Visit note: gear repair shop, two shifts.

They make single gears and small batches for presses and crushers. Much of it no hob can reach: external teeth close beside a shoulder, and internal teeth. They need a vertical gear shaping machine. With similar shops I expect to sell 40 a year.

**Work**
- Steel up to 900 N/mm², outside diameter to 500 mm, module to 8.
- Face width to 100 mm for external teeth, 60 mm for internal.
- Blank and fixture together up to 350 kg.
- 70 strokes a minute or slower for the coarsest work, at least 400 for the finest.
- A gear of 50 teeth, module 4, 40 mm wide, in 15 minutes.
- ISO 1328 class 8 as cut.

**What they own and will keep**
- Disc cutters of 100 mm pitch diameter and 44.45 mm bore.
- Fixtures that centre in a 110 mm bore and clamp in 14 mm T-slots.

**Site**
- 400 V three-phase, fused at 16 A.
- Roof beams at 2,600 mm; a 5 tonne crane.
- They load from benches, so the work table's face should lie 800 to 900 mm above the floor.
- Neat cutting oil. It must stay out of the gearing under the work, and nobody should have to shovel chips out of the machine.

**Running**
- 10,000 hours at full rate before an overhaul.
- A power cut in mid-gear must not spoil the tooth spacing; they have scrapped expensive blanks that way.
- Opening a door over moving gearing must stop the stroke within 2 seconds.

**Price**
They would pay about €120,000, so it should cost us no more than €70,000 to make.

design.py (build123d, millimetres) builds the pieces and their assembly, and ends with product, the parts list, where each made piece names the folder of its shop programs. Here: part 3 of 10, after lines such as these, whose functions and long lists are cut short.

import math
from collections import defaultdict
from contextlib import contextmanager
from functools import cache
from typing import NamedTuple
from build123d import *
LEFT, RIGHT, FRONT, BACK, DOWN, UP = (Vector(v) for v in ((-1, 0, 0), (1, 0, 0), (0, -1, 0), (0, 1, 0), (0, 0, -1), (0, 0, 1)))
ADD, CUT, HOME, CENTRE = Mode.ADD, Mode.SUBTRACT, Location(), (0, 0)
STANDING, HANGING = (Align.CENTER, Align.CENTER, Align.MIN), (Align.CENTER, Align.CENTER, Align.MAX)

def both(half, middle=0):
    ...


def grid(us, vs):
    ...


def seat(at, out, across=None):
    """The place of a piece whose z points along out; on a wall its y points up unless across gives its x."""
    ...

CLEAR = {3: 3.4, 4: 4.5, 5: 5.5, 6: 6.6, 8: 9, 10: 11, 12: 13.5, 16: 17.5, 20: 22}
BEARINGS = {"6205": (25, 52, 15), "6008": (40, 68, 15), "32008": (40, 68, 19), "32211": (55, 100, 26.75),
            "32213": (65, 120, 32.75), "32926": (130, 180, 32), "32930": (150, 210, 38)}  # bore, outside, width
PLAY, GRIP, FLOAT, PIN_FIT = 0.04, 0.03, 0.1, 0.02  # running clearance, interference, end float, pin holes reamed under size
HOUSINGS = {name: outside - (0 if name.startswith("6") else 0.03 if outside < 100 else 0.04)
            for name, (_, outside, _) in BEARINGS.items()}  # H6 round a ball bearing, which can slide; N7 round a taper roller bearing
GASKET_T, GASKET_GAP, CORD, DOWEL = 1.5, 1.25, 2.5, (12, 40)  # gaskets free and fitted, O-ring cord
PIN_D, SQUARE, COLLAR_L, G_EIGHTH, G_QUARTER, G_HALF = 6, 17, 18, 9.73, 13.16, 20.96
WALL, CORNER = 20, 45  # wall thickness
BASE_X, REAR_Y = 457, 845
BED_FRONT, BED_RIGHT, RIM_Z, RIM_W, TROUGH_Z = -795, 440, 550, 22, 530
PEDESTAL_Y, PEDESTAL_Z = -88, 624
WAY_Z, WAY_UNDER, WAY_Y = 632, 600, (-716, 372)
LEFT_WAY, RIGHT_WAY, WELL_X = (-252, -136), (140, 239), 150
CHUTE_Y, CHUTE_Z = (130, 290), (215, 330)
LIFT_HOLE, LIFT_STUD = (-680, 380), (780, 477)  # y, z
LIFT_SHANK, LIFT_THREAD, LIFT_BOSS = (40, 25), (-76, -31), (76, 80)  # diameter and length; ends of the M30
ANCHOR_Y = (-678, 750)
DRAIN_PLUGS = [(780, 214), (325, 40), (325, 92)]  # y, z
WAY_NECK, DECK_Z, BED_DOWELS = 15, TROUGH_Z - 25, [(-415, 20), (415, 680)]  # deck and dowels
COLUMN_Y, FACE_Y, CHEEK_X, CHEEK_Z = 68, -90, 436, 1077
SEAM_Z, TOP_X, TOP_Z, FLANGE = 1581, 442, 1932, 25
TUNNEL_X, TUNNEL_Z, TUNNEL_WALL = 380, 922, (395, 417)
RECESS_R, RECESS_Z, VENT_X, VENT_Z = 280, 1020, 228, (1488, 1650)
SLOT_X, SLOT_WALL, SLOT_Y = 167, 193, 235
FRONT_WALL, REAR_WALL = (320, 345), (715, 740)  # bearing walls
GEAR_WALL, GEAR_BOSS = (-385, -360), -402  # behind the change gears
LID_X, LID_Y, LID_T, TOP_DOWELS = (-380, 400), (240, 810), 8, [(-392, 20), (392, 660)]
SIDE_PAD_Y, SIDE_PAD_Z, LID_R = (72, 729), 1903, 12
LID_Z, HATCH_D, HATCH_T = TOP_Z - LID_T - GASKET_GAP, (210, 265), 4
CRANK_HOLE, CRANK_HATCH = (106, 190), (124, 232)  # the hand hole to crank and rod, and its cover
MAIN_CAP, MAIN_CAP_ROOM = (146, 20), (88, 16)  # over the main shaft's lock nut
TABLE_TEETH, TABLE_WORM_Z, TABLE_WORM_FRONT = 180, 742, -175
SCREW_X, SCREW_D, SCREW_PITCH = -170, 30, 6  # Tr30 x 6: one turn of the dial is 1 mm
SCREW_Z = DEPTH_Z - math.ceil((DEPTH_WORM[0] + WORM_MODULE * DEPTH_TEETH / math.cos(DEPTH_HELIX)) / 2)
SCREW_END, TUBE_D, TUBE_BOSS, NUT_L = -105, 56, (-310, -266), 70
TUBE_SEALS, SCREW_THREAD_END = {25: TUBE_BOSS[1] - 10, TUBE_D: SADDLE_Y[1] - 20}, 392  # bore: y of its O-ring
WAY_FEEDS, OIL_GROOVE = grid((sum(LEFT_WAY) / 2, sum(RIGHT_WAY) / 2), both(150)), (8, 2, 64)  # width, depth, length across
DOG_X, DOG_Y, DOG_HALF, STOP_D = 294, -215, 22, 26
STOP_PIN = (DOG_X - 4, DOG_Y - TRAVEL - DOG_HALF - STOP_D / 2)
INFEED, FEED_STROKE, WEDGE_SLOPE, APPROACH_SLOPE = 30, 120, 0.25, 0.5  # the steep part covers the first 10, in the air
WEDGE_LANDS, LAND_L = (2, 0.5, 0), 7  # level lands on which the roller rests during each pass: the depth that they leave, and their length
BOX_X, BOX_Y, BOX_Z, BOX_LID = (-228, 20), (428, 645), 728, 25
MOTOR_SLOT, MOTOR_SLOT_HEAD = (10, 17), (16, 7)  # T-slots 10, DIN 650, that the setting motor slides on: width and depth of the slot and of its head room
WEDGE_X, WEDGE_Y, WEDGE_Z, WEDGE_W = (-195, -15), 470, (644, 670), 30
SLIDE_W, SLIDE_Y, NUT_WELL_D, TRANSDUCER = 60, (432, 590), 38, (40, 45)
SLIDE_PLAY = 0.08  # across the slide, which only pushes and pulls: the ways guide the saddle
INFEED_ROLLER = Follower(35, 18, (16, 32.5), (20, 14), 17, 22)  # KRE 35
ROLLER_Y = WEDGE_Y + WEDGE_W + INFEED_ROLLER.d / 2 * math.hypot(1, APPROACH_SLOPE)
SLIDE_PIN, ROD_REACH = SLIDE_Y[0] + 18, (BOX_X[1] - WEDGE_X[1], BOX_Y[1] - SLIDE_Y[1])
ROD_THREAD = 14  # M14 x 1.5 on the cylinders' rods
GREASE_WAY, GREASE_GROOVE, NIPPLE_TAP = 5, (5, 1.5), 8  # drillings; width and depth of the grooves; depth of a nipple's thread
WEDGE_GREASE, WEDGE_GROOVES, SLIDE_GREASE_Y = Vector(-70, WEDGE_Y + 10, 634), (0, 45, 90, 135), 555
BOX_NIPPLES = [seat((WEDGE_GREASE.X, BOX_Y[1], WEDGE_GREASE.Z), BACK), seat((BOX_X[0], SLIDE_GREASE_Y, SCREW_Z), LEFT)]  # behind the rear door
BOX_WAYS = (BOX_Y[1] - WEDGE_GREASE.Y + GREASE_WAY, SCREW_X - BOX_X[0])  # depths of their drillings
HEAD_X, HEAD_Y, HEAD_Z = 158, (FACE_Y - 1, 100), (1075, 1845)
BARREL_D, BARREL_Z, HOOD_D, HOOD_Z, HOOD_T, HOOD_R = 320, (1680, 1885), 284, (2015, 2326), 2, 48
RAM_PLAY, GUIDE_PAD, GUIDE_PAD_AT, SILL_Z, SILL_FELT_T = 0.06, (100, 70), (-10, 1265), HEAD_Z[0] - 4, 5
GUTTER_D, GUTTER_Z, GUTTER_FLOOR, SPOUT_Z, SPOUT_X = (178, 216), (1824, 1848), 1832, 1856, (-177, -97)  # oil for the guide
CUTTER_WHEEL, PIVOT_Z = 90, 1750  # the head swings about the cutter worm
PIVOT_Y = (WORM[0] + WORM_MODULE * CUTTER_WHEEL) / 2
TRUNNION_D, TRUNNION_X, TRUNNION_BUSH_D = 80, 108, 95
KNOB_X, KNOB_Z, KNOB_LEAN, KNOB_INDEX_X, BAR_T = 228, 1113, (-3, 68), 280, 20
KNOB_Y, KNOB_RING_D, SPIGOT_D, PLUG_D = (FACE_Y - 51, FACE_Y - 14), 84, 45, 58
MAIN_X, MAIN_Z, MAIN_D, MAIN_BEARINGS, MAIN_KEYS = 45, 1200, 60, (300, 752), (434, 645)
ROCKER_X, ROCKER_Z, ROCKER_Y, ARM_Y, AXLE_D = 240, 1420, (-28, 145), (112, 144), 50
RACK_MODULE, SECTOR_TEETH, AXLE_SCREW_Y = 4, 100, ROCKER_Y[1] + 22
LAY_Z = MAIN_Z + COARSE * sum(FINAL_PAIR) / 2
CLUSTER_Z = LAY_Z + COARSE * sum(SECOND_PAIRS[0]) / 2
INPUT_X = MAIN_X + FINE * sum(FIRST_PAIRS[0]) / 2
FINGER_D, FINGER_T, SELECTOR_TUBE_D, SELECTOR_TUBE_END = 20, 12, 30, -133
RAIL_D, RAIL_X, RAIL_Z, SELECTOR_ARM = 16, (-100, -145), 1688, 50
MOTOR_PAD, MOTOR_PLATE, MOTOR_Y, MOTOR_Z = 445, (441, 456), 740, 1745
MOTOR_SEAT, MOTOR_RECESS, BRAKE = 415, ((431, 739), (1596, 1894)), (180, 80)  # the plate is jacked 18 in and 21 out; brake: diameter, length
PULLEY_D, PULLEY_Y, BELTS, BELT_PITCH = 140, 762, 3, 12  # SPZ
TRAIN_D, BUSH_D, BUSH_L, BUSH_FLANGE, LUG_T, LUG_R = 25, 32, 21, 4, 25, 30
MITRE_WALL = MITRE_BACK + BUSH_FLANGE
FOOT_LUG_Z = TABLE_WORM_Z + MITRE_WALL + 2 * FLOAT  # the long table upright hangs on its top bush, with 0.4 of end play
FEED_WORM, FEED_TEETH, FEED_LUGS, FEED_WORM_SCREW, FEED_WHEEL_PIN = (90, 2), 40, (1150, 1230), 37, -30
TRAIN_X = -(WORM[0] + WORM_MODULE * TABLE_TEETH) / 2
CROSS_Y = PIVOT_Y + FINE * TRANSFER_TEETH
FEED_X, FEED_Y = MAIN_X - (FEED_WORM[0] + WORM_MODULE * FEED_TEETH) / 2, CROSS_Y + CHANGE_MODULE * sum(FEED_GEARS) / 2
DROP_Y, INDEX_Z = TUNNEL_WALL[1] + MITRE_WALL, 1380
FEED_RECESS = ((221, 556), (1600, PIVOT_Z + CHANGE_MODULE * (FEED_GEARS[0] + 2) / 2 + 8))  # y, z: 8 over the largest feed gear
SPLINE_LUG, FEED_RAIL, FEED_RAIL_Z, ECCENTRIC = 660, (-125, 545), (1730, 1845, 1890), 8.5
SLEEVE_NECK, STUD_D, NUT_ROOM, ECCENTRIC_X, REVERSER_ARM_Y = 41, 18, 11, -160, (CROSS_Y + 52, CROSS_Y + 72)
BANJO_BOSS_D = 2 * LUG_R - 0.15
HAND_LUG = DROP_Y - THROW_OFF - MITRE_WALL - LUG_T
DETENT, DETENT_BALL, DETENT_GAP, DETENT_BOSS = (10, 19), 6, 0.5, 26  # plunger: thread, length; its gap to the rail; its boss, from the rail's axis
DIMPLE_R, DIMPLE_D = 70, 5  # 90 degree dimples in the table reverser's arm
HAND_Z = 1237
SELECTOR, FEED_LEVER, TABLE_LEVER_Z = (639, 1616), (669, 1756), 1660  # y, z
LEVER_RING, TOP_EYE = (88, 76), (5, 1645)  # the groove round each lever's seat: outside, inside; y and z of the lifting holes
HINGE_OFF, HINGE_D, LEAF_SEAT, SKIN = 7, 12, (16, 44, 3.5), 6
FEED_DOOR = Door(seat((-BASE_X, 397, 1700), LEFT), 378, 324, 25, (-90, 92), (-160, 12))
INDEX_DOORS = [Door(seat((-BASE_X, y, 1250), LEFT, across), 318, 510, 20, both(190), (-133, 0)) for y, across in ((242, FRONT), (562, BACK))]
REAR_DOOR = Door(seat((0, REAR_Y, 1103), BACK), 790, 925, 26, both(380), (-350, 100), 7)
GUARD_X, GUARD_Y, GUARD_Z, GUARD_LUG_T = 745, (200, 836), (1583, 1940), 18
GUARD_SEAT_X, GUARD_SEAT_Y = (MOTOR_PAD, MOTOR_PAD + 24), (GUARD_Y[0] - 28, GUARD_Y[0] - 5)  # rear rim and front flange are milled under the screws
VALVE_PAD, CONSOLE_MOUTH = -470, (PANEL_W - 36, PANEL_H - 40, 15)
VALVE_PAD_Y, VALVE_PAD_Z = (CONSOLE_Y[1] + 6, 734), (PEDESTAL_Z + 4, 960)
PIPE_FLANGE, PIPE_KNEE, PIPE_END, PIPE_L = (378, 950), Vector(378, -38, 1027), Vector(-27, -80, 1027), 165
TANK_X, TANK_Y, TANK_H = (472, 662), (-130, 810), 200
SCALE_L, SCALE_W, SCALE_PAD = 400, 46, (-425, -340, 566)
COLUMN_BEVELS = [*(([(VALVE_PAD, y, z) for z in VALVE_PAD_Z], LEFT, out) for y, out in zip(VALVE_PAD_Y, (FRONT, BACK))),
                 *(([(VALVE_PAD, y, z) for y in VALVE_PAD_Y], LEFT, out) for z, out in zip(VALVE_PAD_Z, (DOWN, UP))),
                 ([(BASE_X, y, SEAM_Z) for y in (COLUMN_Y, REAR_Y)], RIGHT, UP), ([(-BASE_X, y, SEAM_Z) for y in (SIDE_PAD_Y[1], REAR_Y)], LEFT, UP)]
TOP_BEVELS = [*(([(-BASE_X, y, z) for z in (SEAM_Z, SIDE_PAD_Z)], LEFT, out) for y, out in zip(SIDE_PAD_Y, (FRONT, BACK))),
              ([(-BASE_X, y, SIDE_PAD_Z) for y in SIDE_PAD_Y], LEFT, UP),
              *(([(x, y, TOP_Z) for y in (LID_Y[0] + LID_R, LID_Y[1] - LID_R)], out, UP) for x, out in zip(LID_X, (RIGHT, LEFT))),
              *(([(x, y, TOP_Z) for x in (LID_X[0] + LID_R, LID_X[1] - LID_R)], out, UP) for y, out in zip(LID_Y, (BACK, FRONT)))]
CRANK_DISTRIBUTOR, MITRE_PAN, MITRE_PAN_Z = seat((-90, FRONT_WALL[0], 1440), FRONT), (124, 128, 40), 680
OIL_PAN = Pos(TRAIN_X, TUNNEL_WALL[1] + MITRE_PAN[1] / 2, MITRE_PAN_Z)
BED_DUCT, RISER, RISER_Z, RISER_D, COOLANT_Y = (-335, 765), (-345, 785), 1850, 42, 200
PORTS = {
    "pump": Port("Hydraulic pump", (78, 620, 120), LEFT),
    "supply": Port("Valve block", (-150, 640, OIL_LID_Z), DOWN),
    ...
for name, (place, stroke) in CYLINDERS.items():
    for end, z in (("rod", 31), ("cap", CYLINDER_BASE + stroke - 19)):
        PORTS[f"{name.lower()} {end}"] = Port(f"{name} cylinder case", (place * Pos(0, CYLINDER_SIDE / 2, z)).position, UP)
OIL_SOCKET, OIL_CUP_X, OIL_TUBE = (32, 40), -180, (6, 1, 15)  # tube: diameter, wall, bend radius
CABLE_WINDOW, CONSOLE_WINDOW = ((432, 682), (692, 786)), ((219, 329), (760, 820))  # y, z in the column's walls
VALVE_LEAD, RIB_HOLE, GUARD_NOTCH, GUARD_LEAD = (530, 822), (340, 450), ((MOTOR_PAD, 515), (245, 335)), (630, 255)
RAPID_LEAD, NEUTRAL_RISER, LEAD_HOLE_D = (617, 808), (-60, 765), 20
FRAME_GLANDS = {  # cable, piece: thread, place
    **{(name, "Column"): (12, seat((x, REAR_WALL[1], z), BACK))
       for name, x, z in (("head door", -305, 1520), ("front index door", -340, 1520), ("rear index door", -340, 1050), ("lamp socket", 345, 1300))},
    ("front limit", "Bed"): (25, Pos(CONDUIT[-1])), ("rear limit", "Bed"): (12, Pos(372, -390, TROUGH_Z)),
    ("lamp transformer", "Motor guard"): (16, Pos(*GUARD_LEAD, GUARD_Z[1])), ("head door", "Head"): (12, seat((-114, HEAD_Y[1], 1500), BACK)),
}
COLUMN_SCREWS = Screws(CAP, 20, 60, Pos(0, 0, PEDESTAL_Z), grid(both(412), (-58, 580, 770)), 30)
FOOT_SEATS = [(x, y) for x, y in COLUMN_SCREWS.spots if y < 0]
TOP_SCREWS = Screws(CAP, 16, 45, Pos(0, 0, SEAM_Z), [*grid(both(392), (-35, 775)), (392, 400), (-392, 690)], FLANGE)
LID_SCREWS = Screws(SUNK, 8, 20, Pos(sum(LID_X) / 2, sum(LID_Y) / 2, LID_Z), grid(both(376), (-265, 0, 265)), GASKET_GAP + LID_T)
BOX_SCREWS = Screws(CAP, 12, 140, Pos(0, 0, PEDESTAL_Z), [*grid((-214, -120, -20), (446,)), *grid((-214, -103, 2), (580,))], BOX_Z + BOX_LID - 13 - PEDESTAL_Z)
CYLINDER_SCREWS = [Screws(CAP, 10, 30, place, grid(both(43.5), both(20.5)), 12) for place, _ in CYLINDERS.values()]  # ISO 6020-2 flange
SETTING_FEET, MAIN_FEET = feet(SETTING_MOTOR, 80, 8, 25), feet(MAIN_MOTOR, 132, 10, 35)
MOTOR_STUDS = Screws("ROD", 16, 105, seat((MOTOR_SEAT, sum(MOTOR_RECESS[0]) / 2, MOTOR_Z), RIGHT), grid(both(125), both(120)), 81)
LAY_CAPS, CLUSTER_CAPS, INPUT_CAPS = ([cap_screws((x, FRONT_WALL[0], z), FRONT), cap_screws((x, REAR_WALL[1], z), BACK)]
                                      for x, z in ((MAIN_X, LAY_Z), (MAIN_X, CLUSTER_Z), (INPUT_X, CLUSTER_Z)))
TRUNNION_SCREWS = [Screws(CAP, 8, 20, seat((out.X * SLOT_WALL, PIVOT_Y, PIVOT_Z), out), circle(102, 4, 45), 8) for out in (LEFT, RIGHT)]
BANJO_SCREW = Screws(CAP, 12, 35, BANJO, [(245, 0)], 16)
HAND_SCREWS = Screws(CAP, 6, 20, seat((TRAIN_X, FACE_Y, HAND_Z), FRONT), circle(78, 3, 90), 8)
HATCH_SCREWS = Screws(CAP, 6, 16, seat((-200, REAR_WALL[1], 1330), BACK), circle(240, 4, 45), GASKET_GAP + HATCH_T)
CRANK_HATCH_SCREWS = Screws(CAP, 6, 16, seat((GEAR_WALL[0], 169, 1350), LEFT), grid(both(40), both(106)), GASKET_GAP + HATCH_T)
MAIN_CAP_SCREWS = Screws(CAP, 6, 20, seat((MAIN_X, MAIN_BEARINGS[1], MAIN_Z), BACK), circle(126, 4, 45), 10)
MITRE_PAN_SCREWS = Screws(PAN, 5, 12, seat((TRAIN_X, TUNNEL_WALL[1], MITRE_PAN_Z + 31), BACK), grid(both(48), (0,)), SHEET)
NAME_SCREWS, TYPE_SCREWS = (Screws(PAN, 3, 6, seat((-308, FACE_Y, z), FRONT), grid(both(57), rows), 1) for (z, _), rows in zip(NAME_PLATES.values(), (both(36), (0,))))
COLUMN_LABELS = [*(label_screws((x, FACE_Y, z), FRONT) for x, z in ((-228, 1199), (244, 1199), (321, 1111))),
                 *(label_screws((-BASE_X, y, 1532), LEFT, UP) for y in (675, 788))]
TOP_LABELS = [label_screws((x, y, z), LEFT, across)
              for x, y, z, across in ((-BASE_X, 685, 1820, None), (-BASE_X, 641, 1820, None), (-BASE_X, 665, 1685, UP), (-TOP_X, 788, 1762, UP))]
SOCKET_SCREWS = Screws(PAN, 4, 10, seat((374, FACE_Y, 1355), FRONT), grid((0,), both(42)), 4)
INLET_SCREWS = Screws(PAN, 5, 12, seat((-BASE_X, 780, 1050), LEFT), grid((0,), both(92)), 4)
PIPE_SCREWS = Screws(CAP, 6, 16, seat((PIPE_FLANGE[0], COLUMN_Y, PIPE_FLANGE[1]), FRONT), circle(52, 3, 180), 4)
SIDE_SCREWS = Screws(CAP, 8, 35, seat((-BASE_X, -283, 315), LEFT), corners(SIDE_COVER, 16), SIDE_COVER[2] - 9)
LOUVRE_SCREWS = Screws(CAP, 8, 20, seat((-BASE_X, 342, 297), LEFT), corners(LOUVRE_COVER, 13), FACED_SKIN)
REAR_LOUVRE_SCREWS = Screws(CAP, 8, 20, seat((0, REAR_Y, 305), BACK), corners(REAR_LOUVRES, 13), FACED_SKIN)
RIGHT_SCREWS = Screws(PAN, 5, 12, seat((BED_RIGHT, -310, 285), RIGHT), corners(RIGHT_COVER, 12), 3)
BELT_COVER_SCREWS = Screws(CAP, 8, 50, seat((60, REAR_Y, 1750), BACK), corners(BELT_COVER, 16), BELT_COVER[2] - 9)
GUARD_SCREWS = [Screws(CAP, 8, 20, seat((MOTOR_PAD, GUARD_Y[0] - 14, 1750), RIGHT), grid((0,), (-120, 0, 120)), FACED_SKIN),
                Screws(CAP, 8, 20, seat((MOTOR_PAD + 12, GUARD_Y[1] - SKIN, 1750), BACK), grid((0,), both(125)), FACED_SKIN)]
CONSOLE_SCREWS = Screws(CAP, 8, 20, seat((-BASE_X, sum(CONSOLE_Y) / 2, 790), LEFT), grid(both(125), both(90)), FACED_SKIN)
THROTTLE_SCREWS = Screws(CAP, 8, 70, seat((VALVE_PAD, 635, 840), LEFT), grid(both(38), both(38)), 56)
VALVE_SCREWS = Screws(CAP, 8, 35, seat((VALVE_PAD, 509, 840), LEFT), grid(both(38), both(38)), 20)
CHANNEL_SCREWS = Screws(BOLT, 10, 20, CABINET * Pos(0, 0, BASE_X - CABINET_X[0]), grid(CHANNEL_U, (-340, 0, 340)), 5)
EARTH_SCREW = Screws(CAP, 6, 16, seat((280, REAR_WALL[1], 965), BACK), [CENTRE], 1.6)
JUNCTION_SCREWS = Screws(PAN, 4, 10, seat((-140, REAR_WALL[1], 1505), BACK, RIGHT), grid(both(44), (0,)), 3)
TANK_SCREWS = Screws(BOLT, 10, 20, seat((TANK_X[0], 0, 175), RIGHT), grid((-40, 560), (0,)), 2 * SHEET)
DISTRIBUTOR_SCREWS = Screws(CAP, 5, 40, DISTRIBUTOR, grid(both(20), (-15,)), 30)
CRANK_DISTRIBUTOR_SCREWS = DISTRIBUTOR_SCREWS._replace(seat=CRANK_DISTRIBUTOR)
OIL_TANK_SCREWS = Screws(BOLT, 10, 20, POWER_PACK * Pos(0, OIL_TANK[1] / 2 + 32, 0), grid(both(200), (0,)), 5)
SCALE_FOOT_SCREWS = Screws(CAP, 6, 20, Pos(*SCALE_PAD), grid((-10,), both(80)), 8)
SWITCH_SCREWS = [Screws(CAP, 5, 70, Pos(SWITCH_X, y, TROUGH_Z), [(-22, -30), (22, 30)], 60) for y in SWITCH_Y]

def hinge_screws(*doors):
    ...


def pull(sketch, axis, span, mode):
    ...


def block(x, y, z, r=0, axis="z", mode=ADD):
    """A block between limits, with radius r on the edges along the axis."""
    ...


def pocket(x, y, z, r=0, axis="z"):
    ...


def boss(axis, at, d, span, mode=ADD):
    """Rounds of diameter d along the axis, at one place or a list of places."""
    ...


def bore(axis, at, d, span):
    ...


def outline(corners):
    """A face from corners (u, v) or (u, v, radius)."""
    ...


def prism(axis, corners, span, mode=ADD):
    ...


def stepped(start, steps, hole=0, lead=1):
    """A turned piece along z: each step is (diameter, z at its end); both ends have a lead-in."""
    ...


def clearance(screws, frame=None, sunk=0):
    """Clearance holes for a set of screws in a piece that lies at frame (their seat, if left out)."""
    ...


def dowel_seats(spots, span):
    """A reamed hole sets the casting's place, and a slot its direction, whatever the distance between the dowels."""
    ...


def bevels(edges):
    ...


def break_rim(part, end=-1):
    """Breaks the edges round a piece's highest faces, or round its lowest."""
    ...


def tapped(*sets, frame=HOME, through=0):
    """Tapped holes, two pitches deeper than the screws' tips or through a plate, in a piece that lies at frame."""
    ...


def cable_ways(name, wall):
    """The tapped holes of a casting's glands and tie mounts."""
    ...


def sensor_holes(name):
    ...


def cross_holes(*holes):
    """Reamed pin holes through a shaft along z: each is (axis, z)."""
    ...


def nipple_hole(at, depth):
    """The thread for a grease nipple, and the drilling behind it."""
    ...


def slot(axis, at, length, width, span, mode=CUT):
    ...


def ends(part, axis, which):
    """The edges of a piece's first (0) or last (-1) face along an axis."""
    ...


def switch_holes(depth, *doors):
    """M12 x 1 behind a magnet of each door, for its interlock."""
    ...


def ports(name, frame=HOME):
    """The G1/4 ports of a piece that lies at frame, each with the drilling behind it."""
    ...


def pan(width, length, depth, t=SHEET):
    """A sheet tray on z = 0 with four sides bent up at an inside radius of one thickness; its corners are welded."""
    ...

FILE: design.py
# ---------------------------------------------------------------- frame

@cache
def make_bed():
    inner, rib, deck = BASE_X - RIM_W, WELL_X + 25, DECK_Z
    bays = ((BED_FRONT + RIM_W, -560), (-540, PEDESTAL_Y), (PEDESTAL_Y + WALL, WAY_Y[1]))
    well = [(WAY_Y[0] + 10, 470), (CHUTE_Y[0], 250), (CHUTE_Y[1], 250), (WAY_Y[1], 310)]  # floor
    with BuildPart() as p:
        block((-BASE_X, BED_RIGHT), (BED_FRONT, 0), (0, RIM_Z), CORNER)
        fillet(ends(p, Axis.Z, -1), 10)
        prism("z", [(-BASE_X, PEDESTAL_Y), (BASE_X, PEDESTAL_Y), (BASE_X, REAR_Y, CORNER), (-BASE_X, REAR_Y, CORNER)], (0, PEDESTAL_Z))
        # trough and ways
        prism("z", [(-inner, bays[0][0], 25), (BED_RIGHT - RIM_W, bays[0][0], 25), (BED_RIGHT - RIM_W, PEDESTAL_Y), (TUNNEL_X, PEDESTAL_Y),
                    (TUNNEL_X, WAY_Y[1], 20), (-TUNNEL_X, WAY_Y[1], 20), (-TUNNEL_X, PEDESTAL_Y), (-inner, PEDESTAL_Y)], (TROUGH_Z, PEDESTAL_Z), CUT)
        for side, (near, far) in ((-1, LEFT_WAY[::-1]), (1, RIGHT_WAY)):
            neck = far - side * WAY_NECK
            prism("y", [(near, WAY_Z), (far, WAY_Z), (far, WAY_UNDER), (neck, WAY_UNDER), (neck, TROUGH_Z), (side * WELL_X, TROUGH_Z),
                        (side * (WELL_X + 6), 556, 20), (near, WAY_UNDER - 10)], WAY_Y)
        block((-inner - 10, SCALE_PAD[0] + 20), both(100, SCALE_PAD[1]), (TROUGH_Z, SCALE_PAD[2]), 6)
        prism("x", [(PEDESTAL_Y - 55, TROUGH_Z), (PEDESTAL_Y - 55, RIM_Z + 4), (PEDESTAL_Y, PEDESTAL_Z - 14), (PEDESTAL_Y + 10, PEDESTAL_Z - 14),
                    (PEDESTAL_Y + 10, TROUGH_Z)], (345, BED_RIGHT - 12))
        # cores, open to the floor
        for bay in bays:
            pocket((-inner, -rib), bay, (0, deck), 15)
            pocket((rib, inner if bay[0] > PEDESTAL_Y else BED_RIGHT - RIM_W), bay, (0, deck), 15)
            for x in ((LEFT_WAY[0] + WAY_NECK + WALL, -rib), (rib, RIGHT_WAY[1] - WAY_NECK - WALL + 2)):
                pocket(x, (max(bay[0], WAY_Y[0] + WALL), bay[1]), (deck - WALL, WAY_UNDER - 10), 12, "y")
        prism("x", [(bays[0][0], 0), (bays[0][0], deck), (well[0][0] - 24, deck), (well[0][0] - 24, well[0][1] - 24), *((y, z - 24) for y, z in well), (WAY_Y[1], 0)],
              both(WELL_X), CUT)
        pocket((367, 406), (PEDESTAL_Y - 34, PEDESTAL_Y), (deck - WALL, RIM_Z), 12, "y")
        for side in (-1, 1):
            for front, roof in ((bays[2][0], 52), (-20, 34)):
                pocket((side * (TUNNEL_X + WALL), side * inner), (front, WAY_Y[1]), (deck - WALL, PEDESTAL_Z - roof), 12, "y")
        pocket(both(inner), (TUNNEL_WALL[0], REAR_Y - RIM_W), (WALL, PEDESTAL_Z - 38), 25)
        # chip well and its chute
        block((rib, BED_RIGHT), (CHUTE_Y[0] - 16, CHUTE_Y[1] + 16), (CHUTE_Z[0] - 16, CHUTE_Z[1] + 16))
        block((BASE_X, TANK_X[0] + 20), (CHUTE_Y[0] - 12, CHUTE_Y[1] + 12), (TANK_H + 3, CHUTE_Z[0] + 40))
        prism("x", [(well[0][0], TROUGH_Z), *well, (WAY_Y[1], TROUGH_Z)], both(WELL_X), CUT)
        prism("y", [(WELL_X, well[1][1]), (TANK_X[0] + 20, CHUTE_Z[0]), (TANK_X[0] + 20, CHUTE_Z[1]), (WELL_X, CHUTE_Z[1])], CHUTE_Y, CUT)
        boss("x", [(y, TANK_SCREWS.seat.position.Z) for y, _ in TANK_SCREWS.spots], 40, (BASE_X, TANK_X[0]))
        # anchor pockets, fork gap, lifting holes and the openings behind the covers
        for wall, y in ((-BASE_X, ANCHOR_Y[0]), (BED_RIGHT, ANCHOR_Y[0]), *grid(both(BASE_X), ANCHOR_Y[1:])):
            inward = -math.copysign(1, wall)
            block((wall + 15 * inward, wall + 88 * inward), both(64, y), (0, 108))
            pocket((wall, wall + 72 * inward), both(48, y), (24, 92), 12, "x")
            bore("z", (wall + 38 * inward, y), 22, (0, 24))
        pocket(both(BASE_X), (-512, -40), (-30, 62), 25, "x")
        bore("x", LIFT_HOLE, 76, both(BASE_X))
        for side in (-1, 1):
            boss("x", LIFT_STUD, LIFT_BOSS[0], (side * (BASE_X - LIFT_BOSS[1]), side * inner))
            bore("x", LIFT_STUD, LIFT_SHANK[0], (side * (BASE_X - LIFT_SHANK[1] - 1), side * BASE_X))
        bore("x", LIFT_STUD, 30, both(BASE_X))
        bore("x", DRAIN_PLUGS, 20, (-BASE_X, -inner + 10))
        for y, z in (((-470, -115), (180, 450)), ((-20, 345), (150, 445)), ((425, 680), (150, 445))):
            pocket((-BASE_X, -inner), y, z, 25, "x")
        pocket((BED_RIGHT - RIM_W, BED_RIGHT), (-490, -130), (135, 435), 25, "x")
        pocket(both(345), (REAR_Y - RIM_W, REAR_Y), (WALL, 570))
        bore("z", grid(both(-BED_DUCT[0]), BED_DUCT[1:]), 86, (PEDESTAL_Z - 38, PEDESTAL_Z))
        bore("z", STOP_PIN, 20, (deck, TROUGH_Z))
        bore("z", BED_DOWELS, DOWEL[0] - PIN_FIT, (PEDESTAL_Z - DOWEL[1] / 2 - 4, PEDESTAL_Z))
        bore("y", RIB_HOLE, 50, (bays[0][1], TUNNEL_WALL[0]))
        cable_ways("Bed", TROUGH_Z - deck)
        tapped(COLUMN_SCREWS, BOX_SCREWS, SIDE_SCREWS, LOUVRE_SCREWS, REAR_LOUVRE_SCREWS, RIGHT_SCREWS, TANK_SCREWS,
               OIL_TANK_SCREWS, SCALE_FOOT_SCREWS, *SWITCH_SCREWS)
    return p.part

def upright_lugs(wall, lugs):
    """Lugs from a wall at x = wall for the bushes of upright shafts: each is (y, z of its underside)."""
    for y, z in lugs:
        prism("z", [(wall, y - LUG_R), (TRAIN_X + LUG_R, y - LUG_R, 25), (TRAIN_X + LUG_R, y + LUG_R, 25), (wall, y + LUG_R)], (z, z + LUG_T))
        bore("z", (TRAIN_X, y), BUSH_D, (z, z + LUG_T))


def level_lug(wall, y, z, d):
    """A lug from a wall at x = wall for a shaft along y."""
    prism("y", [(wall, z - LUG_R), (TRAIN_X + LUG_R, z - LUG_R, 25), (TRAIN_X + LUG_R, z + LUG_R, 25), (wall, z + LUG_R)], (y, y + LUG_T))
    bore("y", (TRAIN_X, z), d, (y, y + LUG_T))


def feed_lugs(*heights):
    """Lugs from the front bearing wall for the bushes of the feed upright."""
    (left, right), wall = both(LUG_R, FEED_X), FRONT_WALL[1]
    for z in heights:
        prism("z", [(left, wall), (right, wall), (right, FEED_Y + LUG_R, 25), (left, FEED_Y + LUG_R, 25)], (z, z + LUG_T))
        bore("z", (FEED_X, FEED_Y), BUSH_D, (z, z + LUG_T))


@cache
def make_column():
    inner, back, floor, roof = BASE_X - WALL, REAR_Y - WALL, TUNNEL_Z + WALL, SEAM_Z - FLANGE
    sole, main, rocker = PEDESTAL_Z + COLUMN_SCREWS.grip, (MAIN_X, MAIN_Z), (ROCKER_X, ROCKER_Z)
    with BuildPart() as cheeks:
        prism("z", [(-CHEEK_X, FACE_Y, 28), (CHEEK_X, FACE_Y, 28), (CHEEK_X, HEAD_Y[1]), (-CHEEK_X, HEAD_Y[1])], (CHEEK_Z, SEAM_Z))
        fillet(ends(cheeks, Axis.Z, 0), 12)
    with BuildPart() as p:
        prism("x", [(PEDESTAL_Y, PEDESTAL_Z), (REAR_Y, PEDESTAL_Z), (REAR_Y, SEAM_Z), (COLUMN_Y, SEAM_Z), (COLUMN_Y, 855, 200),
                    (-32, 674, 30), (PEDESTAL_Y, 674, 10)], both(BASE_X))
        fillet(p.edges().filter_by(Axis.Z).group_by(Axis.Y)[-1], CORNER)
        add(cheeks.part)
        block((VALVE_PAD, -BASE_X), VALVE_PAD_Y, VALVE_PAD_Z, 10, "x")
        bevels(COLUMN_BEVELS)
        # crank chamber, cheeks and the lower bay
        pocket((GEAR_WALL[1], inner), (COLUMN_Y + WALL, REAR_WALL[0]), (floor, roof))
        pocket((GEAR_WALL[1], 365), (HEAD_Y[1] - 5, REAR_WALL[0]), (roof, SEAM_Z), 10)
        pocket(both(inner), (REAR_WALL[1], back), (sole, roof), 25)
        for z in ((floor + 4, 994), (1506, roof - 2)):
            pocket((-inner, GEAR_WALL[1]), (110, 700), z, 12, "x")
        pocket(both(inner), (TUNNEL_WALL[1], back - 40), (sole, TUNNEL_Z))
        pocket(both(TUNNEL_X), (TUNNEL_WALL[1], back - 15), (PEDESTAL_Z, sole), 5)
        for side in (-1, 1):
            pocket((side * (SLOT_X + WALL), side * (CHEEK_X - WALL)), (FACE_Y + WALL, COLUMN_Y), (CHEEK_Z + WALL, roof), 8)
            pocket((side * (SLOT_X + WALL), -side * GEAR_WALL[1]), (COLUMN_Y - 10, COLUMN_Y + WALL), (CHEEK_Z + WALL, roof))
            prism("x", [(-14, sole), (TUNNEL_WALL[1], sole), (TUNNEL_WALL[1], TUNNEL_Z), (COLUMN_Y + WALL, TUNNEL_Z), (COLUMN_Y + WALL, 845), (-14, 662)],
                  (side * (TUNNEL_X + WALL), side * inner), CUT)
            block(both(35, side * KNOB_X), (FACE_Y + WALL, FACE_Y + 45), (CHEEK_Z + WALL, KNOB_Z + 35))
            pocket(both(30, side * KNOB_X), (FACE_Y + 45, COLUMN_Y + WALL), (KNOB_Z - 27, KNOB_Z))
        with BuildSketch() as backing:
            Circle(RECESS_R + WALL)
            with Locations((0, COLUMN_Y + WALL)):
                Rectangle(2 * BASE_X, BASE_X, align=(Align.CENTER, Align.MIN), mode=Mode.INTERSECT)
        pull(backing.sketch, "z", (floor, RECESS_Z + WALL), ADD)
        # tunnel for the saddle, recess for the work, slot for the head
        prism("y", [(-TUNNEL_X, PEDESTAL_Z), (TUNNEL_X, PEDESTAL_Z), (TUNNEL_X, 880, 12), (265, TUNNEL_Z, 200), (-265, TUNNEL_Z, 200),
                    (-TUNNEL_X, 880, 12)], (PEDESTAL_Y, TUNNEL_WALL[0]), CUT)
        bore("z", CENTRE, 2 * RECESS_R, (TUNNEL_Z - 30, RECESS_Z))
        pocket(both(SLOT_X), (FACE_Y, HEAD_Y[1]), (SILL_Z, SEAM_Z))
        pocket(both(SCREW_D / 2 + 5, SCREW_X), TUNNEL_WALL, (PEDESTAL_Z - 30, SCREW_Z + 22), 15, "y")
        # bearing wall, main shaft and lay shaft
        block((-SLOT_WALL, inner), FRONT_WALL, (floor, SEAM_Z))
        for name, face, inward in (("32213", MAIN_BEARINGS[0], 1), ("32211", MAIN_BEARINGS[1], -1)):
            _, outside, width = BEARINGS[name]
            boss("y", main, outside + 50, (face, face + 44 * inward))
            bore("y", main, outside - 12, (face, face + 46 * inward))
            bore("y", main, HOUSINGS[name], (face, face + width * inward))
        bore("y", (MAIN_X, LAY_Z), HOUSINGS["6008"], (FRONT_WALL[0], REAR_WALL[1]))
        # rocker
        boss("y", rocker, 90, (FACE_Y + WALL, ROCKER_Y[0]))
        block((ROCKER_X - 45, inner + 10), (ROCKER_Y[1], ROCKER_Y[1] + 45), both(45, ROCKER_Z), 8, "y")
        pocket((SLOT_X, SLOT_X + WALL), (ROCKER_Y[0] - 5, HEAD_Y[1]), (ROCKER_Z - 100, SEAM_Z))
        pocket((SLOT_X, ROCKER_X + 55), (ROCKER_Y[0] - 5, HEAD_Y[1]), (roof, SEAM_Z))
        bore("y", rocker, AXLE_D, (ROCKER_Y[0] - 36, FRONT_WALL[1]))
        bore("y", rocker, TRUNNION_D, REAR_WALL)  # for the boring bar
        bore("z", (ROCKER_X, AXLE_SCREW_Y), 10, (ROCKER_Z, ROCKER_Z + 45))
        # feed and index trains
        pocket((-BASE_X, GEAR_WALL[0]), (102, 702), (1022, 1478), 20, "x")
        boss("x", grid((CROSS_Y, DROP_Y), (INDEX_Z,)), BANJO_BOSS_D, (GEAR_BOSS, GEAR_WALL[0]))
        bore("x", grid((CROSS_Y, DROP_Y), (INDEX_Z,)), BUSH_D, (GEAR_BOSS, GEAR_WALL[1]))
        upright_lugs(GEAR_WALL[1], [(CROSS_Y, INDEX_Z + MITRE_WALL), *((DROP_Y, z - MITRE_WALL - LUG_T) for z in (INDEX_Z, HAND_Z))])
        upright_lugs(-inner, [(DROP_Y, FOOT_LUG_Z)])
        boss("z", (TRAIN_X, DROP_Y), 55, (floor, floor + 90))
        bore("z", (TRAIN_X, DROP_Y), TRAIN_D + 3, (TUNNEL_Z, floor + 90))
        level_lug(GEAR_WALL[1], HAND_LUG, HAND_Z, BUSH_D)
        level_lug(-inner, SPLINE_LUG, TABLE_WORM_Z, BUSH_D)
        bore("y", (TRAIN_X, TABLE_WORM_Z), BUSH_D, TUNNEL_WALL)
        feed_lugs(FEED_LUGS[0] - LUG_T, FEED_LUGS[1])
        # openings
        bore("y", [(TRAIN_X, HAND_Z), *grid(both(KNOB_X), (KNOB_Z,))], SPIGOT_D, (FACE_Y, FACE_Y + 46))
        block((PIPE_FLANGE[0] - 24, inner), (COLUMN_Y + WALL, COOLANT_Y + 24), (floor, PIPE_FLANGE[1] + 24))
        bore("y", PIPE_FLANGE, 18, (COLUMN_Y, COOLANT_Y + 8))
        bore("z", RISER, RISER_D, (roof, SEAM_Z))
        bore("z", NEUTRAL_RISER, LEAD_HOLE_D, (roof, SEAM_Z))
        _, *middle = CRANK_HATCH_SCREWS.seat.position
        pocket(GEAR_WALL, *(both(size / 2, at) for size, at in zip(CRANK_HOLE, middle)), 12, "x")
        pocket((inner, BASE_X), *CABLE_WINDOW, 15, "x")
        bore("x", [VALVE_LEAD, RAPID_LEAD, tuple(INLET_SCREWS.seat.position)[1:]], LEAD_HOLE_D, (VALVE_PAD, -inner))
        bore("y", tuple(SOCKET_SCREWS.seat.position)[::2], 14, (FACE_Y, FACE_Y + WALL))
        for x, d in zip(both(VENT_X), (9, 6)):
            bore("y", (x, VENT_Z[0]), d, (FACE_Y, FACE_Y + WALL))
        bore("y", grid(both(KNOB_INDEX_X), (KNOB_Z,)), PIN_D - PIN_FIT, (FACE_Y, FACE_Y + WALL))
        bore("y", tuple(FRAME_GLANDS["lamp socket", "Column"][1].position)[::2], RISER_D, FRONT_WALL)
        bore("y", (HATCH_SCREWS.seat.position.X, HATCH_SCREWS.seat.position.Z), HATCH_D[0], REAR_WALL)
        pocket((-BASE_X, -inner), *CONSOLE_WINDOW, 20, "x")
        pocket(both(372), (back, REAR_Y), (668, 1538), 25, "y")
        tapped(TOP_SCREWS, *LAY_CAPS, BANJO_SCREW, HAND_SCREWS, HATCH_SCREWS, NAME_SCREWS, *COLUMN_LABELS, SOCKET_SCREWS, INLET_SCREWS, PIPE_SCREWS,
               CONSOLE_SCREWS, THROTTLE_SCREWS, VALVE_SCREWS, CHANNEL_SCREWS, EARTH_SCREW, JUNCTION_SCREWS, *hinge_screws(*INDEX_DOORS, REAR_DOOR))
        tapped(TYPE_SCREWS, CRANK_HATCH_SCREWS, MAIN_CAP_SCREWS, MITRE_PAN_SCREWS, CRANK_DISTRIBUTOR_SCREWS)
        clearance(COLUMN_SCREWS, HOME)
        for x, y in FOOT_SEATS:
            pocket(both(22, x), (PEDESTAL_Y, y + 18), (sole, sole + 40), 5, "y")  # open to the front
        dowel_seats(BED_DOWELS, (PEDESTAL_Z, sole))
        bore("z", TOP_DOWELS, DOWEL[0] - PIN_FIT, (roof, SEAM_Z))
        cable_ways("Column", REAR_WALL[1] - REAR_WALL[0])
        switch_holes(BASE_X + GEAR_WALL[1], *INDEX_DOORS)
        switch_holes(45, REAR_DOOR)
        sensor_holes("Column")
        ports("Column")
    return p.part


@cache
def make_top_housing():
    inner, back, floor, roof = TOP_X - WALL, REAR_Y - WALL, SEAM_Z + FLANGE, TOP_Z - 24
    pivot, change = (PIVOT_Y, PIVOT_Z), grid((CROSS_Y, FEED_Y), (PIVOT_Z,))
    plans = [Plane.XY.offset(z) * outline([(-x, FACE_Y, r), (x, FACE_Y, r), (x, REAR_Y, CORNER), (-x, REAR_Y, CORNER)])
             for x, z, r in ((CHEEK_X, SEAM_Z, 28), (TOP_X, SEAM_Z + 70, 36), (TOP_X, TOP_Z, 36))]
    with BuildPart() as p:
        loft(plans, ruled=True)
        fillet(ends(p, Axis.Z, -1), 30)
        prism("y", [(-222, TOP_Z - 30), (222, TOP_Z - 30), (202, TOP_Z + 7, 6), (-202, TOP_Z + 7, 6)], (FACE_Y, 190))
        prism("x", [*((y, SEAM_Z) for y in SIDE_PAD_Y), *((y, SIDE_PAD_Z, 28) for y in SIDE_PAD_Y[::-1])], (-BASE_X, -inner))
        prism("x", [(GUARD_Y[0] - 30, SEAM_Z), (GUARD_Y[1], SEAM_Z), (GUARD_Y[1], 1925, 20), (GUARD_Y[0] - 30, 1925, 20)], (inner - 20, MOTOR_PAD))
        block(GUARD_SEAT_X, (GUARD_Y[1] - SKIN - GUARD_LUG_T, GUARD_Y[1] - SKIN), (floor, 1895))
        # rooms and inner walls
        prism("z", [(-inner, FACE_Y + WALL, 10), (inner, FACE_Y + WALL, 10), (inner, back, 25), (-inner, back, 25), (-inner, 590),
                    (GEAR_WALL[1], 590), (GEAR_WALL[1], 205), (-inner, 205)], (floor, roof), CUT)
        pocket((-345, 365), (SLOT_Y + WALL, REAR_WALL[0]), (SEAM_Z, floor), 5)
        block(both(SLOT_WALL), (FACE_Y + WALL, SLOT_Y + WALL), (floor, roof))
        block((-SLOT_WALL, -SLOT_X), (SLOT_Y, REAR_WALL[0]), (SEAM_Z, roof - 10))
        prism("y", [(-SLOT_WALL, SEAM_Z), (inner, SEAM_Z), (inner, floor + 50), (INPUT_X + 70, floor + 50, 20), (INPUT_X + 70, roof - 10, 60),
                    (-SLOT_WALL, roof - 10)], FRONT_WALL)
        block(both(inner), REAR_WALL, (SEAM_Z, roof))
        block((MOTOR_SEAT - 24, inner), (MOTOR_RECESS[0][0] - 13, MOTOR_RECESS[0][1] + 11), (floor, roof))
        pocket((MOTOR_SEAT, MOTOR_PAD), *MOTOR_RECESS, 16, "x")
        prism("x", [(FACE_Y, SEAM_Z), (SLOT_Y, SEAM_Z), (SLOT_Y, roof), (170, TOP_Z - 5), (FACE_Y, TOP_Z - 5)], both(SLOT_X), CUT)
        pocket((-inner, GEAR_WALL[1]), (205, 590), (FEED_RECESS[1][1] + WALL, roof))
        pocket(both(SLOT_X), (FACE_Y, -70), (roof, TOP_Z + 10))
        bore("z", CENTRE, HOOD_D + 8, (roof, TOP_Z + 10))
        pocket((LID_X[0] + 25, LID_X[1] - 25), (LID_Y[0] + 25, LID_Y[1] - 20), (roof, TOP_Z), 15)
        pocket(LID_X, LID_Y, (LID_Z, TOP_Z), LID_R)
        bevels(TOP_BEVELS)
        # trunnions, reversers and change gears
        bore("x", pivot, TRUNNION_D, (-BASE_X, SLOT_WALL))
        pocket((-BASE_X, GEAR_WALL[0]), *FEED_RECESS, 20, "x")
        boss("x", change, 2 * LUG_R, (GEAR_BOSS, GEAR_WALL[0]))
        boss("x", change[1], 2 * LUG_R, (-SLOT_X, FEED_X - MITRE_WALL))
        bore("x", change, BUSH_D, (GEAR_BOSS, FEED_X - MITRE_WALL))
        upright_lugs(GEAR_WALL[1], [(CROSS_Y, PIVOT_Z - MITRE_WALL - LUG_T)])
        feed_lugs(PIVOT_Z - MITRE_WALL - LUG_T, PIVOT_Z + MITRE_WALL)
        level_lug(GEAR_WALL[1], REVERSER_ARM_Y[1], TABLE_LEVER_Z, TRAIN_D)
        lug, detent_z = (REVERSER_ARM_Y[1], REVERSER_ARM_Y[1] + LUG_T), TABLE_LEVER_Z + DIMPLE_R
        prism("y", [(GEAR_WALL[1], TABLE_LEVER_Z + 20), (TRAIN_X + 12, TABLE_LEVER_Z + 20), (TRAIN_X + 12, detent_z + 12, 10), (GEAR_WALL[1], detent_z + 12)], lug)
        bore("y", (TRAIN_X, detent_z), DETENT[0], lug)
        bore("y", (TRAIN_X, TABLE_LEVER_Z), TRAIN_D, (REAR_WALL[0], REAR_Y))
        block((-SLOT_X - 10, FEED_RAIL[0] + 20), both(20, FEED_RAIL[1]), FEED_RAIL_Z[1:], 8)
        bore("z", FEED_RAIL, RAIL_D, FEED_RAIL_Z[1:])
        bore("x", FEED_LEVER, TRAIN_D, (-BASE_X, -SLOT_X))
        # speed gearbox
        bore("y", grid((MAIN_X, INPUT_X), (CLUSTER_Z,)), HOUSINGS["6008"], (FRONT_WALL[0], REAR_WALL[1]))
        bore("y", grid(RAIL_X, (RAIL_Z,)), RAIL_D, (FRONT_WALL[0], REAR_WALL[1]))
        bore("x", SELECTOR, SELECTOR_TUBE_D, (-BASE_X, -SLOT_X))
        # openings
        bore("x", TOP_EYE, 42, (-TOP_X, -inner))
        bore("x", TOP_EYE, 42, (inner, TOP_X))
        bore("x", (TOP_EYE[0], TOP_EYE[1] + 32), 6, (-TOP_X, -inner))
        for lever_at in (SELECTOR, FEED_LEVER):
            with BuildSketch() as ring:
                with Locations(lever_at):
                    Circle(LEVER_RING[0] / 2)
                    Circle(LEVER_RING[1] / 2, mode=CUT)
            pull(ring.sketch, "x", (-BASE_X, 1 - BASE_X), CUT)
        bore("y", (VENT_X, VENT_Z[1]), 6, (FACE_Y, FACE_Y + WALL))
        bore("z", RISER, RISER_D, (SEAM_Z, floor))
        bore("z", NEUTRAL_RISER, LEAD_HOLE_D, (SEAM_Z, floor))
        bore("x", (0, SPOUT_Z), OIL_TUBE[0] + FLOAT / 2, (-SLOT_WALL, -SLOT_X))
        bore("y", (PORTS["oil"].at.X, RISER_Z), RISER_D, REAR_WALL)
        dowel_seats(TOP_DOWELS, (SEAM_Z, floor))
        pocket((-SLOT_WALL, -SLOT_X - 6), both(15, PIVOT_Y), (1835, 1885), 6, "x")  # oil cup over the left trunnion
        bore("z", (OIL_CUP_X, PIVOT_Y), 6, (PIVOT_Z, TOP_Z - 60))
        pocket((-200, 320), (back, REAR_Y), (floor + 8, 1865), 20, "y")
        pocket((inner - 5, MOTOR_PAD), (PULLEY_Y - 10, PULLEY_Y + 46), (1635, 1825), 10, "x")
        tapped(MOTOR_STUDS, through=30)
        tapped(GUARD_SCREWS[1], through=GUARD_LUG_T)
        tapped(LID_SCREWS, *CLUSTER_CAPS, *INPUT_CAPS, *TRUNNION_SCREWS, *TOP_LABELS, BELT_COVER_SCREWS, GUARD_SCREWS[0],
               DISTRIBUTOR_SCREWS, *hinge_screws(FEED_DOOR))
        clearance(TOP_SCREWS, HOME)
        cable_ways("Top housing", WALL)
        switch_holes(BASE_X + GEAR_WALL[1], FEED_DOOR)
        sensor_holes("Top housing")
        ports("Top housing")
    return p.part


@cache
def make_top_lid():
    with BuildPart() as p:
        block(both((LID_X[1] - LID_X[0]) / 2 - 1), both((LID_Y[1] - LID_Y[0]) / 2 - 1), (GASKET_GAP, LID_SCREWS.grip), LID_R)
        break_rim(p)
        clearance(LID_SCREWS)
    return p.part


def gasket(width, height, land, r, screws=None):
    with BuildPart() as p:
        block(both(width / 2), both(height / 2), (0, GASKET_T), r)
        pocket(both(width / 2 - land), both(height / 2 - land), (0, GASKET_T), max(r - land, 6))
        if screws:
            bore("z", screws.spots, CLEAR[screws.d], (0, GASKET_T))
    return p.part


@cache
def make_top_gasket():
    return gasket(LID_X[1] - LID_X[0] - 2, LID_Y[1] - LID_Y[0] - 2, 24, LID_R, LID_SCREWS)


@cache
def make_hatch():
    with BuildPart() as p:
        boss("z", CENTRE, HATCH_D[1], (GASKET_GAP, HATCH_SCREWS.grip))
        clearance(HATCH_SCREWS)
    return p.part


@cache
def make_hatch_gasket():
    with BuildPart() as p:
        stepped(0, [(HATCH_D[1], GASKET_T)], HATCH_D[0], lead=0)
        clearance(HATCH_SCREWS)
    return p.part


@cache
def make_crank_hatch():
    with BuildPart() as p:  # behind the front index door; spanner and key reach crank and rod from the side
        block(*(both(size / 2) for size in CRANK_HATCH), (GASKET_GAP, CRANK_HATCH_SCREWS.grip), 12)
        clearance(CRANK_HATCH_SCREWS)
    return p.part


@cache
def make_crank_hatch_gasket():
    with BuildPart() as p:
        block(*(both(size / 2) for size in CRANK_HATCH), (0, GASKET_T), 12)
        pocket(*(both(size / 2) for size in CRANK_HOLE), (0, GASKET_T), 12)
        clearance(CRANK_HATCH_SCREWS)
    return p.part


@cache
def make_main_bearing_cap():
    with BuildPart() as p:
        stepped(0, [MAIN_CAP])
        bore("z", CENTRE, MAIN_CAP_ROOM[0], (0, MAIN_CAP_ROOM[1]))
        bore("z", CENTRE, BEARINGS["32211"][1] + 2 * (CORD + FLOAT), (0, 2))  # O-ring
        clearance(MAIN_CAP_SCREWS, sunk=MAIN_CAP[1])
    return p.part


@cache
def make_sill_felt():
    with BuildPart() as p:  # shuts the crank chamber under the head
        block(both(SLOT_X - 0.5), both(WALL / 2 - 1), (0, SILL_FELT_T))
    return p.part


@cache
def make_mitre_pan():
    with BuildPart() as p:  # the spline shaft's mitre gear dips in its oil
        pan(*MITRE_PAN)
        clearance(MITRE_PAN_SCREWS, OIL_PAN)
    return p.part


@cache
def make_lifting_stud():
    with BuildPart() as p:
        stepped(LIFT_THREAD[0], [(30, LIFT_THREAD[1]), (25, -LIFT_SHANK[1]), (LIFT_SHANK[0] - PLAY, 0), (60, 8), (36, 48), (50, 58)], lead=2)
    return p.part


@cache
def make_stop_pin():
    with BuildPart() as p:
        stepped(-20, [(20 + GRIP, 0), (STOP_D, 66)], lead=2)
    return p.part


@cache
def make_worm_plug():
    with BuildPart() as p:
        stepped(-12, [(TRUNNION_D + 2 * GRIP, 0), (PLUG_D, 1.5)])  # the flush rim fills the way of the boring bar
        bore("z", (0, TRUNNION_D / 2 - 8), 8, (-4, 1.5))  # for a puller
    return p.part

# ---------------------------------------------------------------- infeed

@cache
def make_feed_box():
    with BuildPart() as p:
        block(BOX_X, BOX_Y, (PEDESTAL_Z, BOX_Z), 6)
        pocket(both(SLIDE_W / 2, SCREW_X), (BOX_Y[0] - 15, SLIDE_Y[1] + INFEED + 8), (WEDGE_Z[1], BOX_Z), 10.5)
        pocket((BOX_X[0] - 15, WEDGE_X[1] + 12), (WEDGE_Y, WEDGE_Y + 72), (WEDGE_Z[0], BOX_Z), 10.5)
        pocket(both(22, SCREW_X), (WEDGE_Y + 20, ROLLER_Y + INFEED + 22), (WEDGE_Z[0], BOX_Z), 10.5)
        bore("x", (CYLINDER_SCREWS[0].seat.position.Y, sum(WEDGE_Z) / 2), 22, (WEDGE_X[1], BOX_X[1]))
        bore("y", (SCREW_X, SCREW_Z), 22, (SLIDE_Y[1], BOX_Y[1]))
        for place, depth in zip(BOX_NIPPLES, BOX_WAYS):
            nipple_hole(place, depth)
        bore("z", (WEDGE_GREASE.X, WEDGE_GREASE.Y), GREASE_WAY + 1, (WEDGE_GREASE.Z - 6, WEDGE_Z[0]))
        tapped(*CYLINDER_SCREWS)
        clearance(BOX_SCREWS, HOME)
    return p.part


def motor_slots():
    """The y of the T-slots under the setting motor's feet."""
    return sorted({round(place.position.Y) for place in SETTING_FEET.on(HOME)})


@cache
def make_feed_box_lid():
    top = BOX_Z + BOX_LID
    floor = top - MOTOR_SLOT[1]
    with BuildPart() as p:
        block(BOX_X, (BOX_Y[0], BOX_Y[1] + 10), (BOX_Z, top), 6)
        for y in motor_slots():
            for width, height in (MOTOR_SLOT, MOTOR_SLOT_HEAD):
                pocket(BOX_X, both(width / 2, y), (floor, floor + height))
        clearance(BOX_SCREWS, HOME, sunk=BOX_LID)
    return p.part


def follower_seat(at, roller):
    """The hole for a cam follower's eccentric collar and its stud."""
    with Locations(at):
        Cylinder(roller.collar[0] / 2, roller.collar[1] + 1, align=HANGING, mode=CUT)
        Cylinder(roller.stud[0] / 2 + 1, roller.grip, align=HANGING, mode=CUT)


def wedge_track():
    """The corners of the infeed cam's working face, from its thin end."""
    (thin, thick), full = (x - SCREW_X for x in WEDGE_X), ROLLER_Y - WEDGE_Y - INFEED_ROLLER.d / 2 + INFEED
    track = [(FEED_STROKE - LAND_L / 2, full), (thick, full)]
    for left in WEDGE_LANDS[-2::-1]:
        end = track[0][0] - (track[0][1] - full + left) / WEDGE_SLOPE
        track = [(end - LAND_L, full - left), (end, full - left), *track]
    knee = (track[0][1] - WEDGE_SLOPE * track[0][0] - WEDGE_W) / (APPROACH_SLOPE - WEDGE_SLOPE)
    return [*((x, WEDGE_W + x * APPROACH_SLOPE) for x in (thin, knee)), *track]


@cache
def make_wedge_cam():
    """The infeed cam: its back on y = 0, the roller at x = 0. Grooves lead the grease along its underside and up its back."""
    (thin, thick), half = (x - SCREW_X for x in WEDGE_X), (WEDGE_Z[1] - WEDGE_Z[0]) / 2
    (width, depth), feed = GREASE_GROOVE, WEDGE_GREASE.Y - WEDGE_Y
    with BuildPart() as p:
        prism("z", [(thick, 0), (thin, 0), *wedge_track()], (-half, half - FLOAT))
        bore("x", (CYLINDER_SCREWS[0].seat.position.Y - WEDGE_Y, 0), ROD_THREAD, (thick - 22, thick))
        slot("z", (WEDGE_GROOVES[-1] / 2, feed), WEDGE_GROOVES[-1] + width, width, (-half, depth - half))
        for x in WEDGE_GROOVES:
            pocket(both(width / 2, x), (0, feed), (-half, depth - half))
            pocket(both(width / 2, x), (0, depth), (-half, half / 2))
        bore("y", grid(WEDGE_GROOVES, (half / 2,)), width, (0, depth))
    return p.part


@cache
def make_infeed_slide():
    with BuildPart() as p:
        block(both((SLIDE_W - SLIDE_PLAY) / 2), SLIDE_Y, (WEDGE_Z[1] - SCREW_Z, BOX_Z - SCREW_Z - PLAY), 3)
        bore("y", CENTRE, 24, (SLIDE_Y[0], SLIDE_Y[0] + 42))
        bore("y", CENTRE, ROD_THREAD, (SLIDE_Y[1] - 22, SLIDE_Y[1]))
        follower_seat(seat((0, ROLLER_Y, WEDGE_Z[1] - SCREW_Z), DOWN), INFEED_ROLLER)
        bore("z", (0, ROLLER_Y), NUT_WELL_D, (WEDGE_Z[1] + INFEED_ROLLER.grip - SCREW_Z, BOX_Z - SCREW_Z))
        bore("z", (0, SLIDE_PIN), PIN_D - PIN_FIT, both(40))
        # a grease groove over the top and down both flanks
        groove, depth, top = both(GREASE_GROOVE[0] / 2, SLIDE_GREASE_Y), GREASE_GROOVE[1], BOX_Z - SCREW_Z
        pocket(both(SLIDE_W), groove, (top - depth, top))
        for side in (-1, 1):
            pocket((side * (SLIDE_W / 2 - depth), side * SLIDE_W), groove, both(SLIDE_W))
    return p.part


@cache
def make_saddle_screw():
    with BuildPart() as p:
        stepped(SCREW_END, [(SCREW_D, SCREW_THREAD_END), (22.5, SCREW_THREAD_END + 12), (SCREW_D, SLIDE_Y[0]), (24 - PLAY / 2, SLIDE_Y[0] + 35)], lead=2)
        cross_holes(("x", SLIDE_PIN))
    return p.part


# ---------------------------------------------------------------- saddle and table

def oil_grooves():
    """The limits in x and y of the grooves in the saddle's sliding faces."""
    width, _, across = OIL_GROOVE
    return [(both(across / 2, x), both(width / 2, y)) for x, y in WAY_FEEDS] + [(both(width / 2, x), both(y + 80)) for x, y in WAY_FEEDS if y > 0]
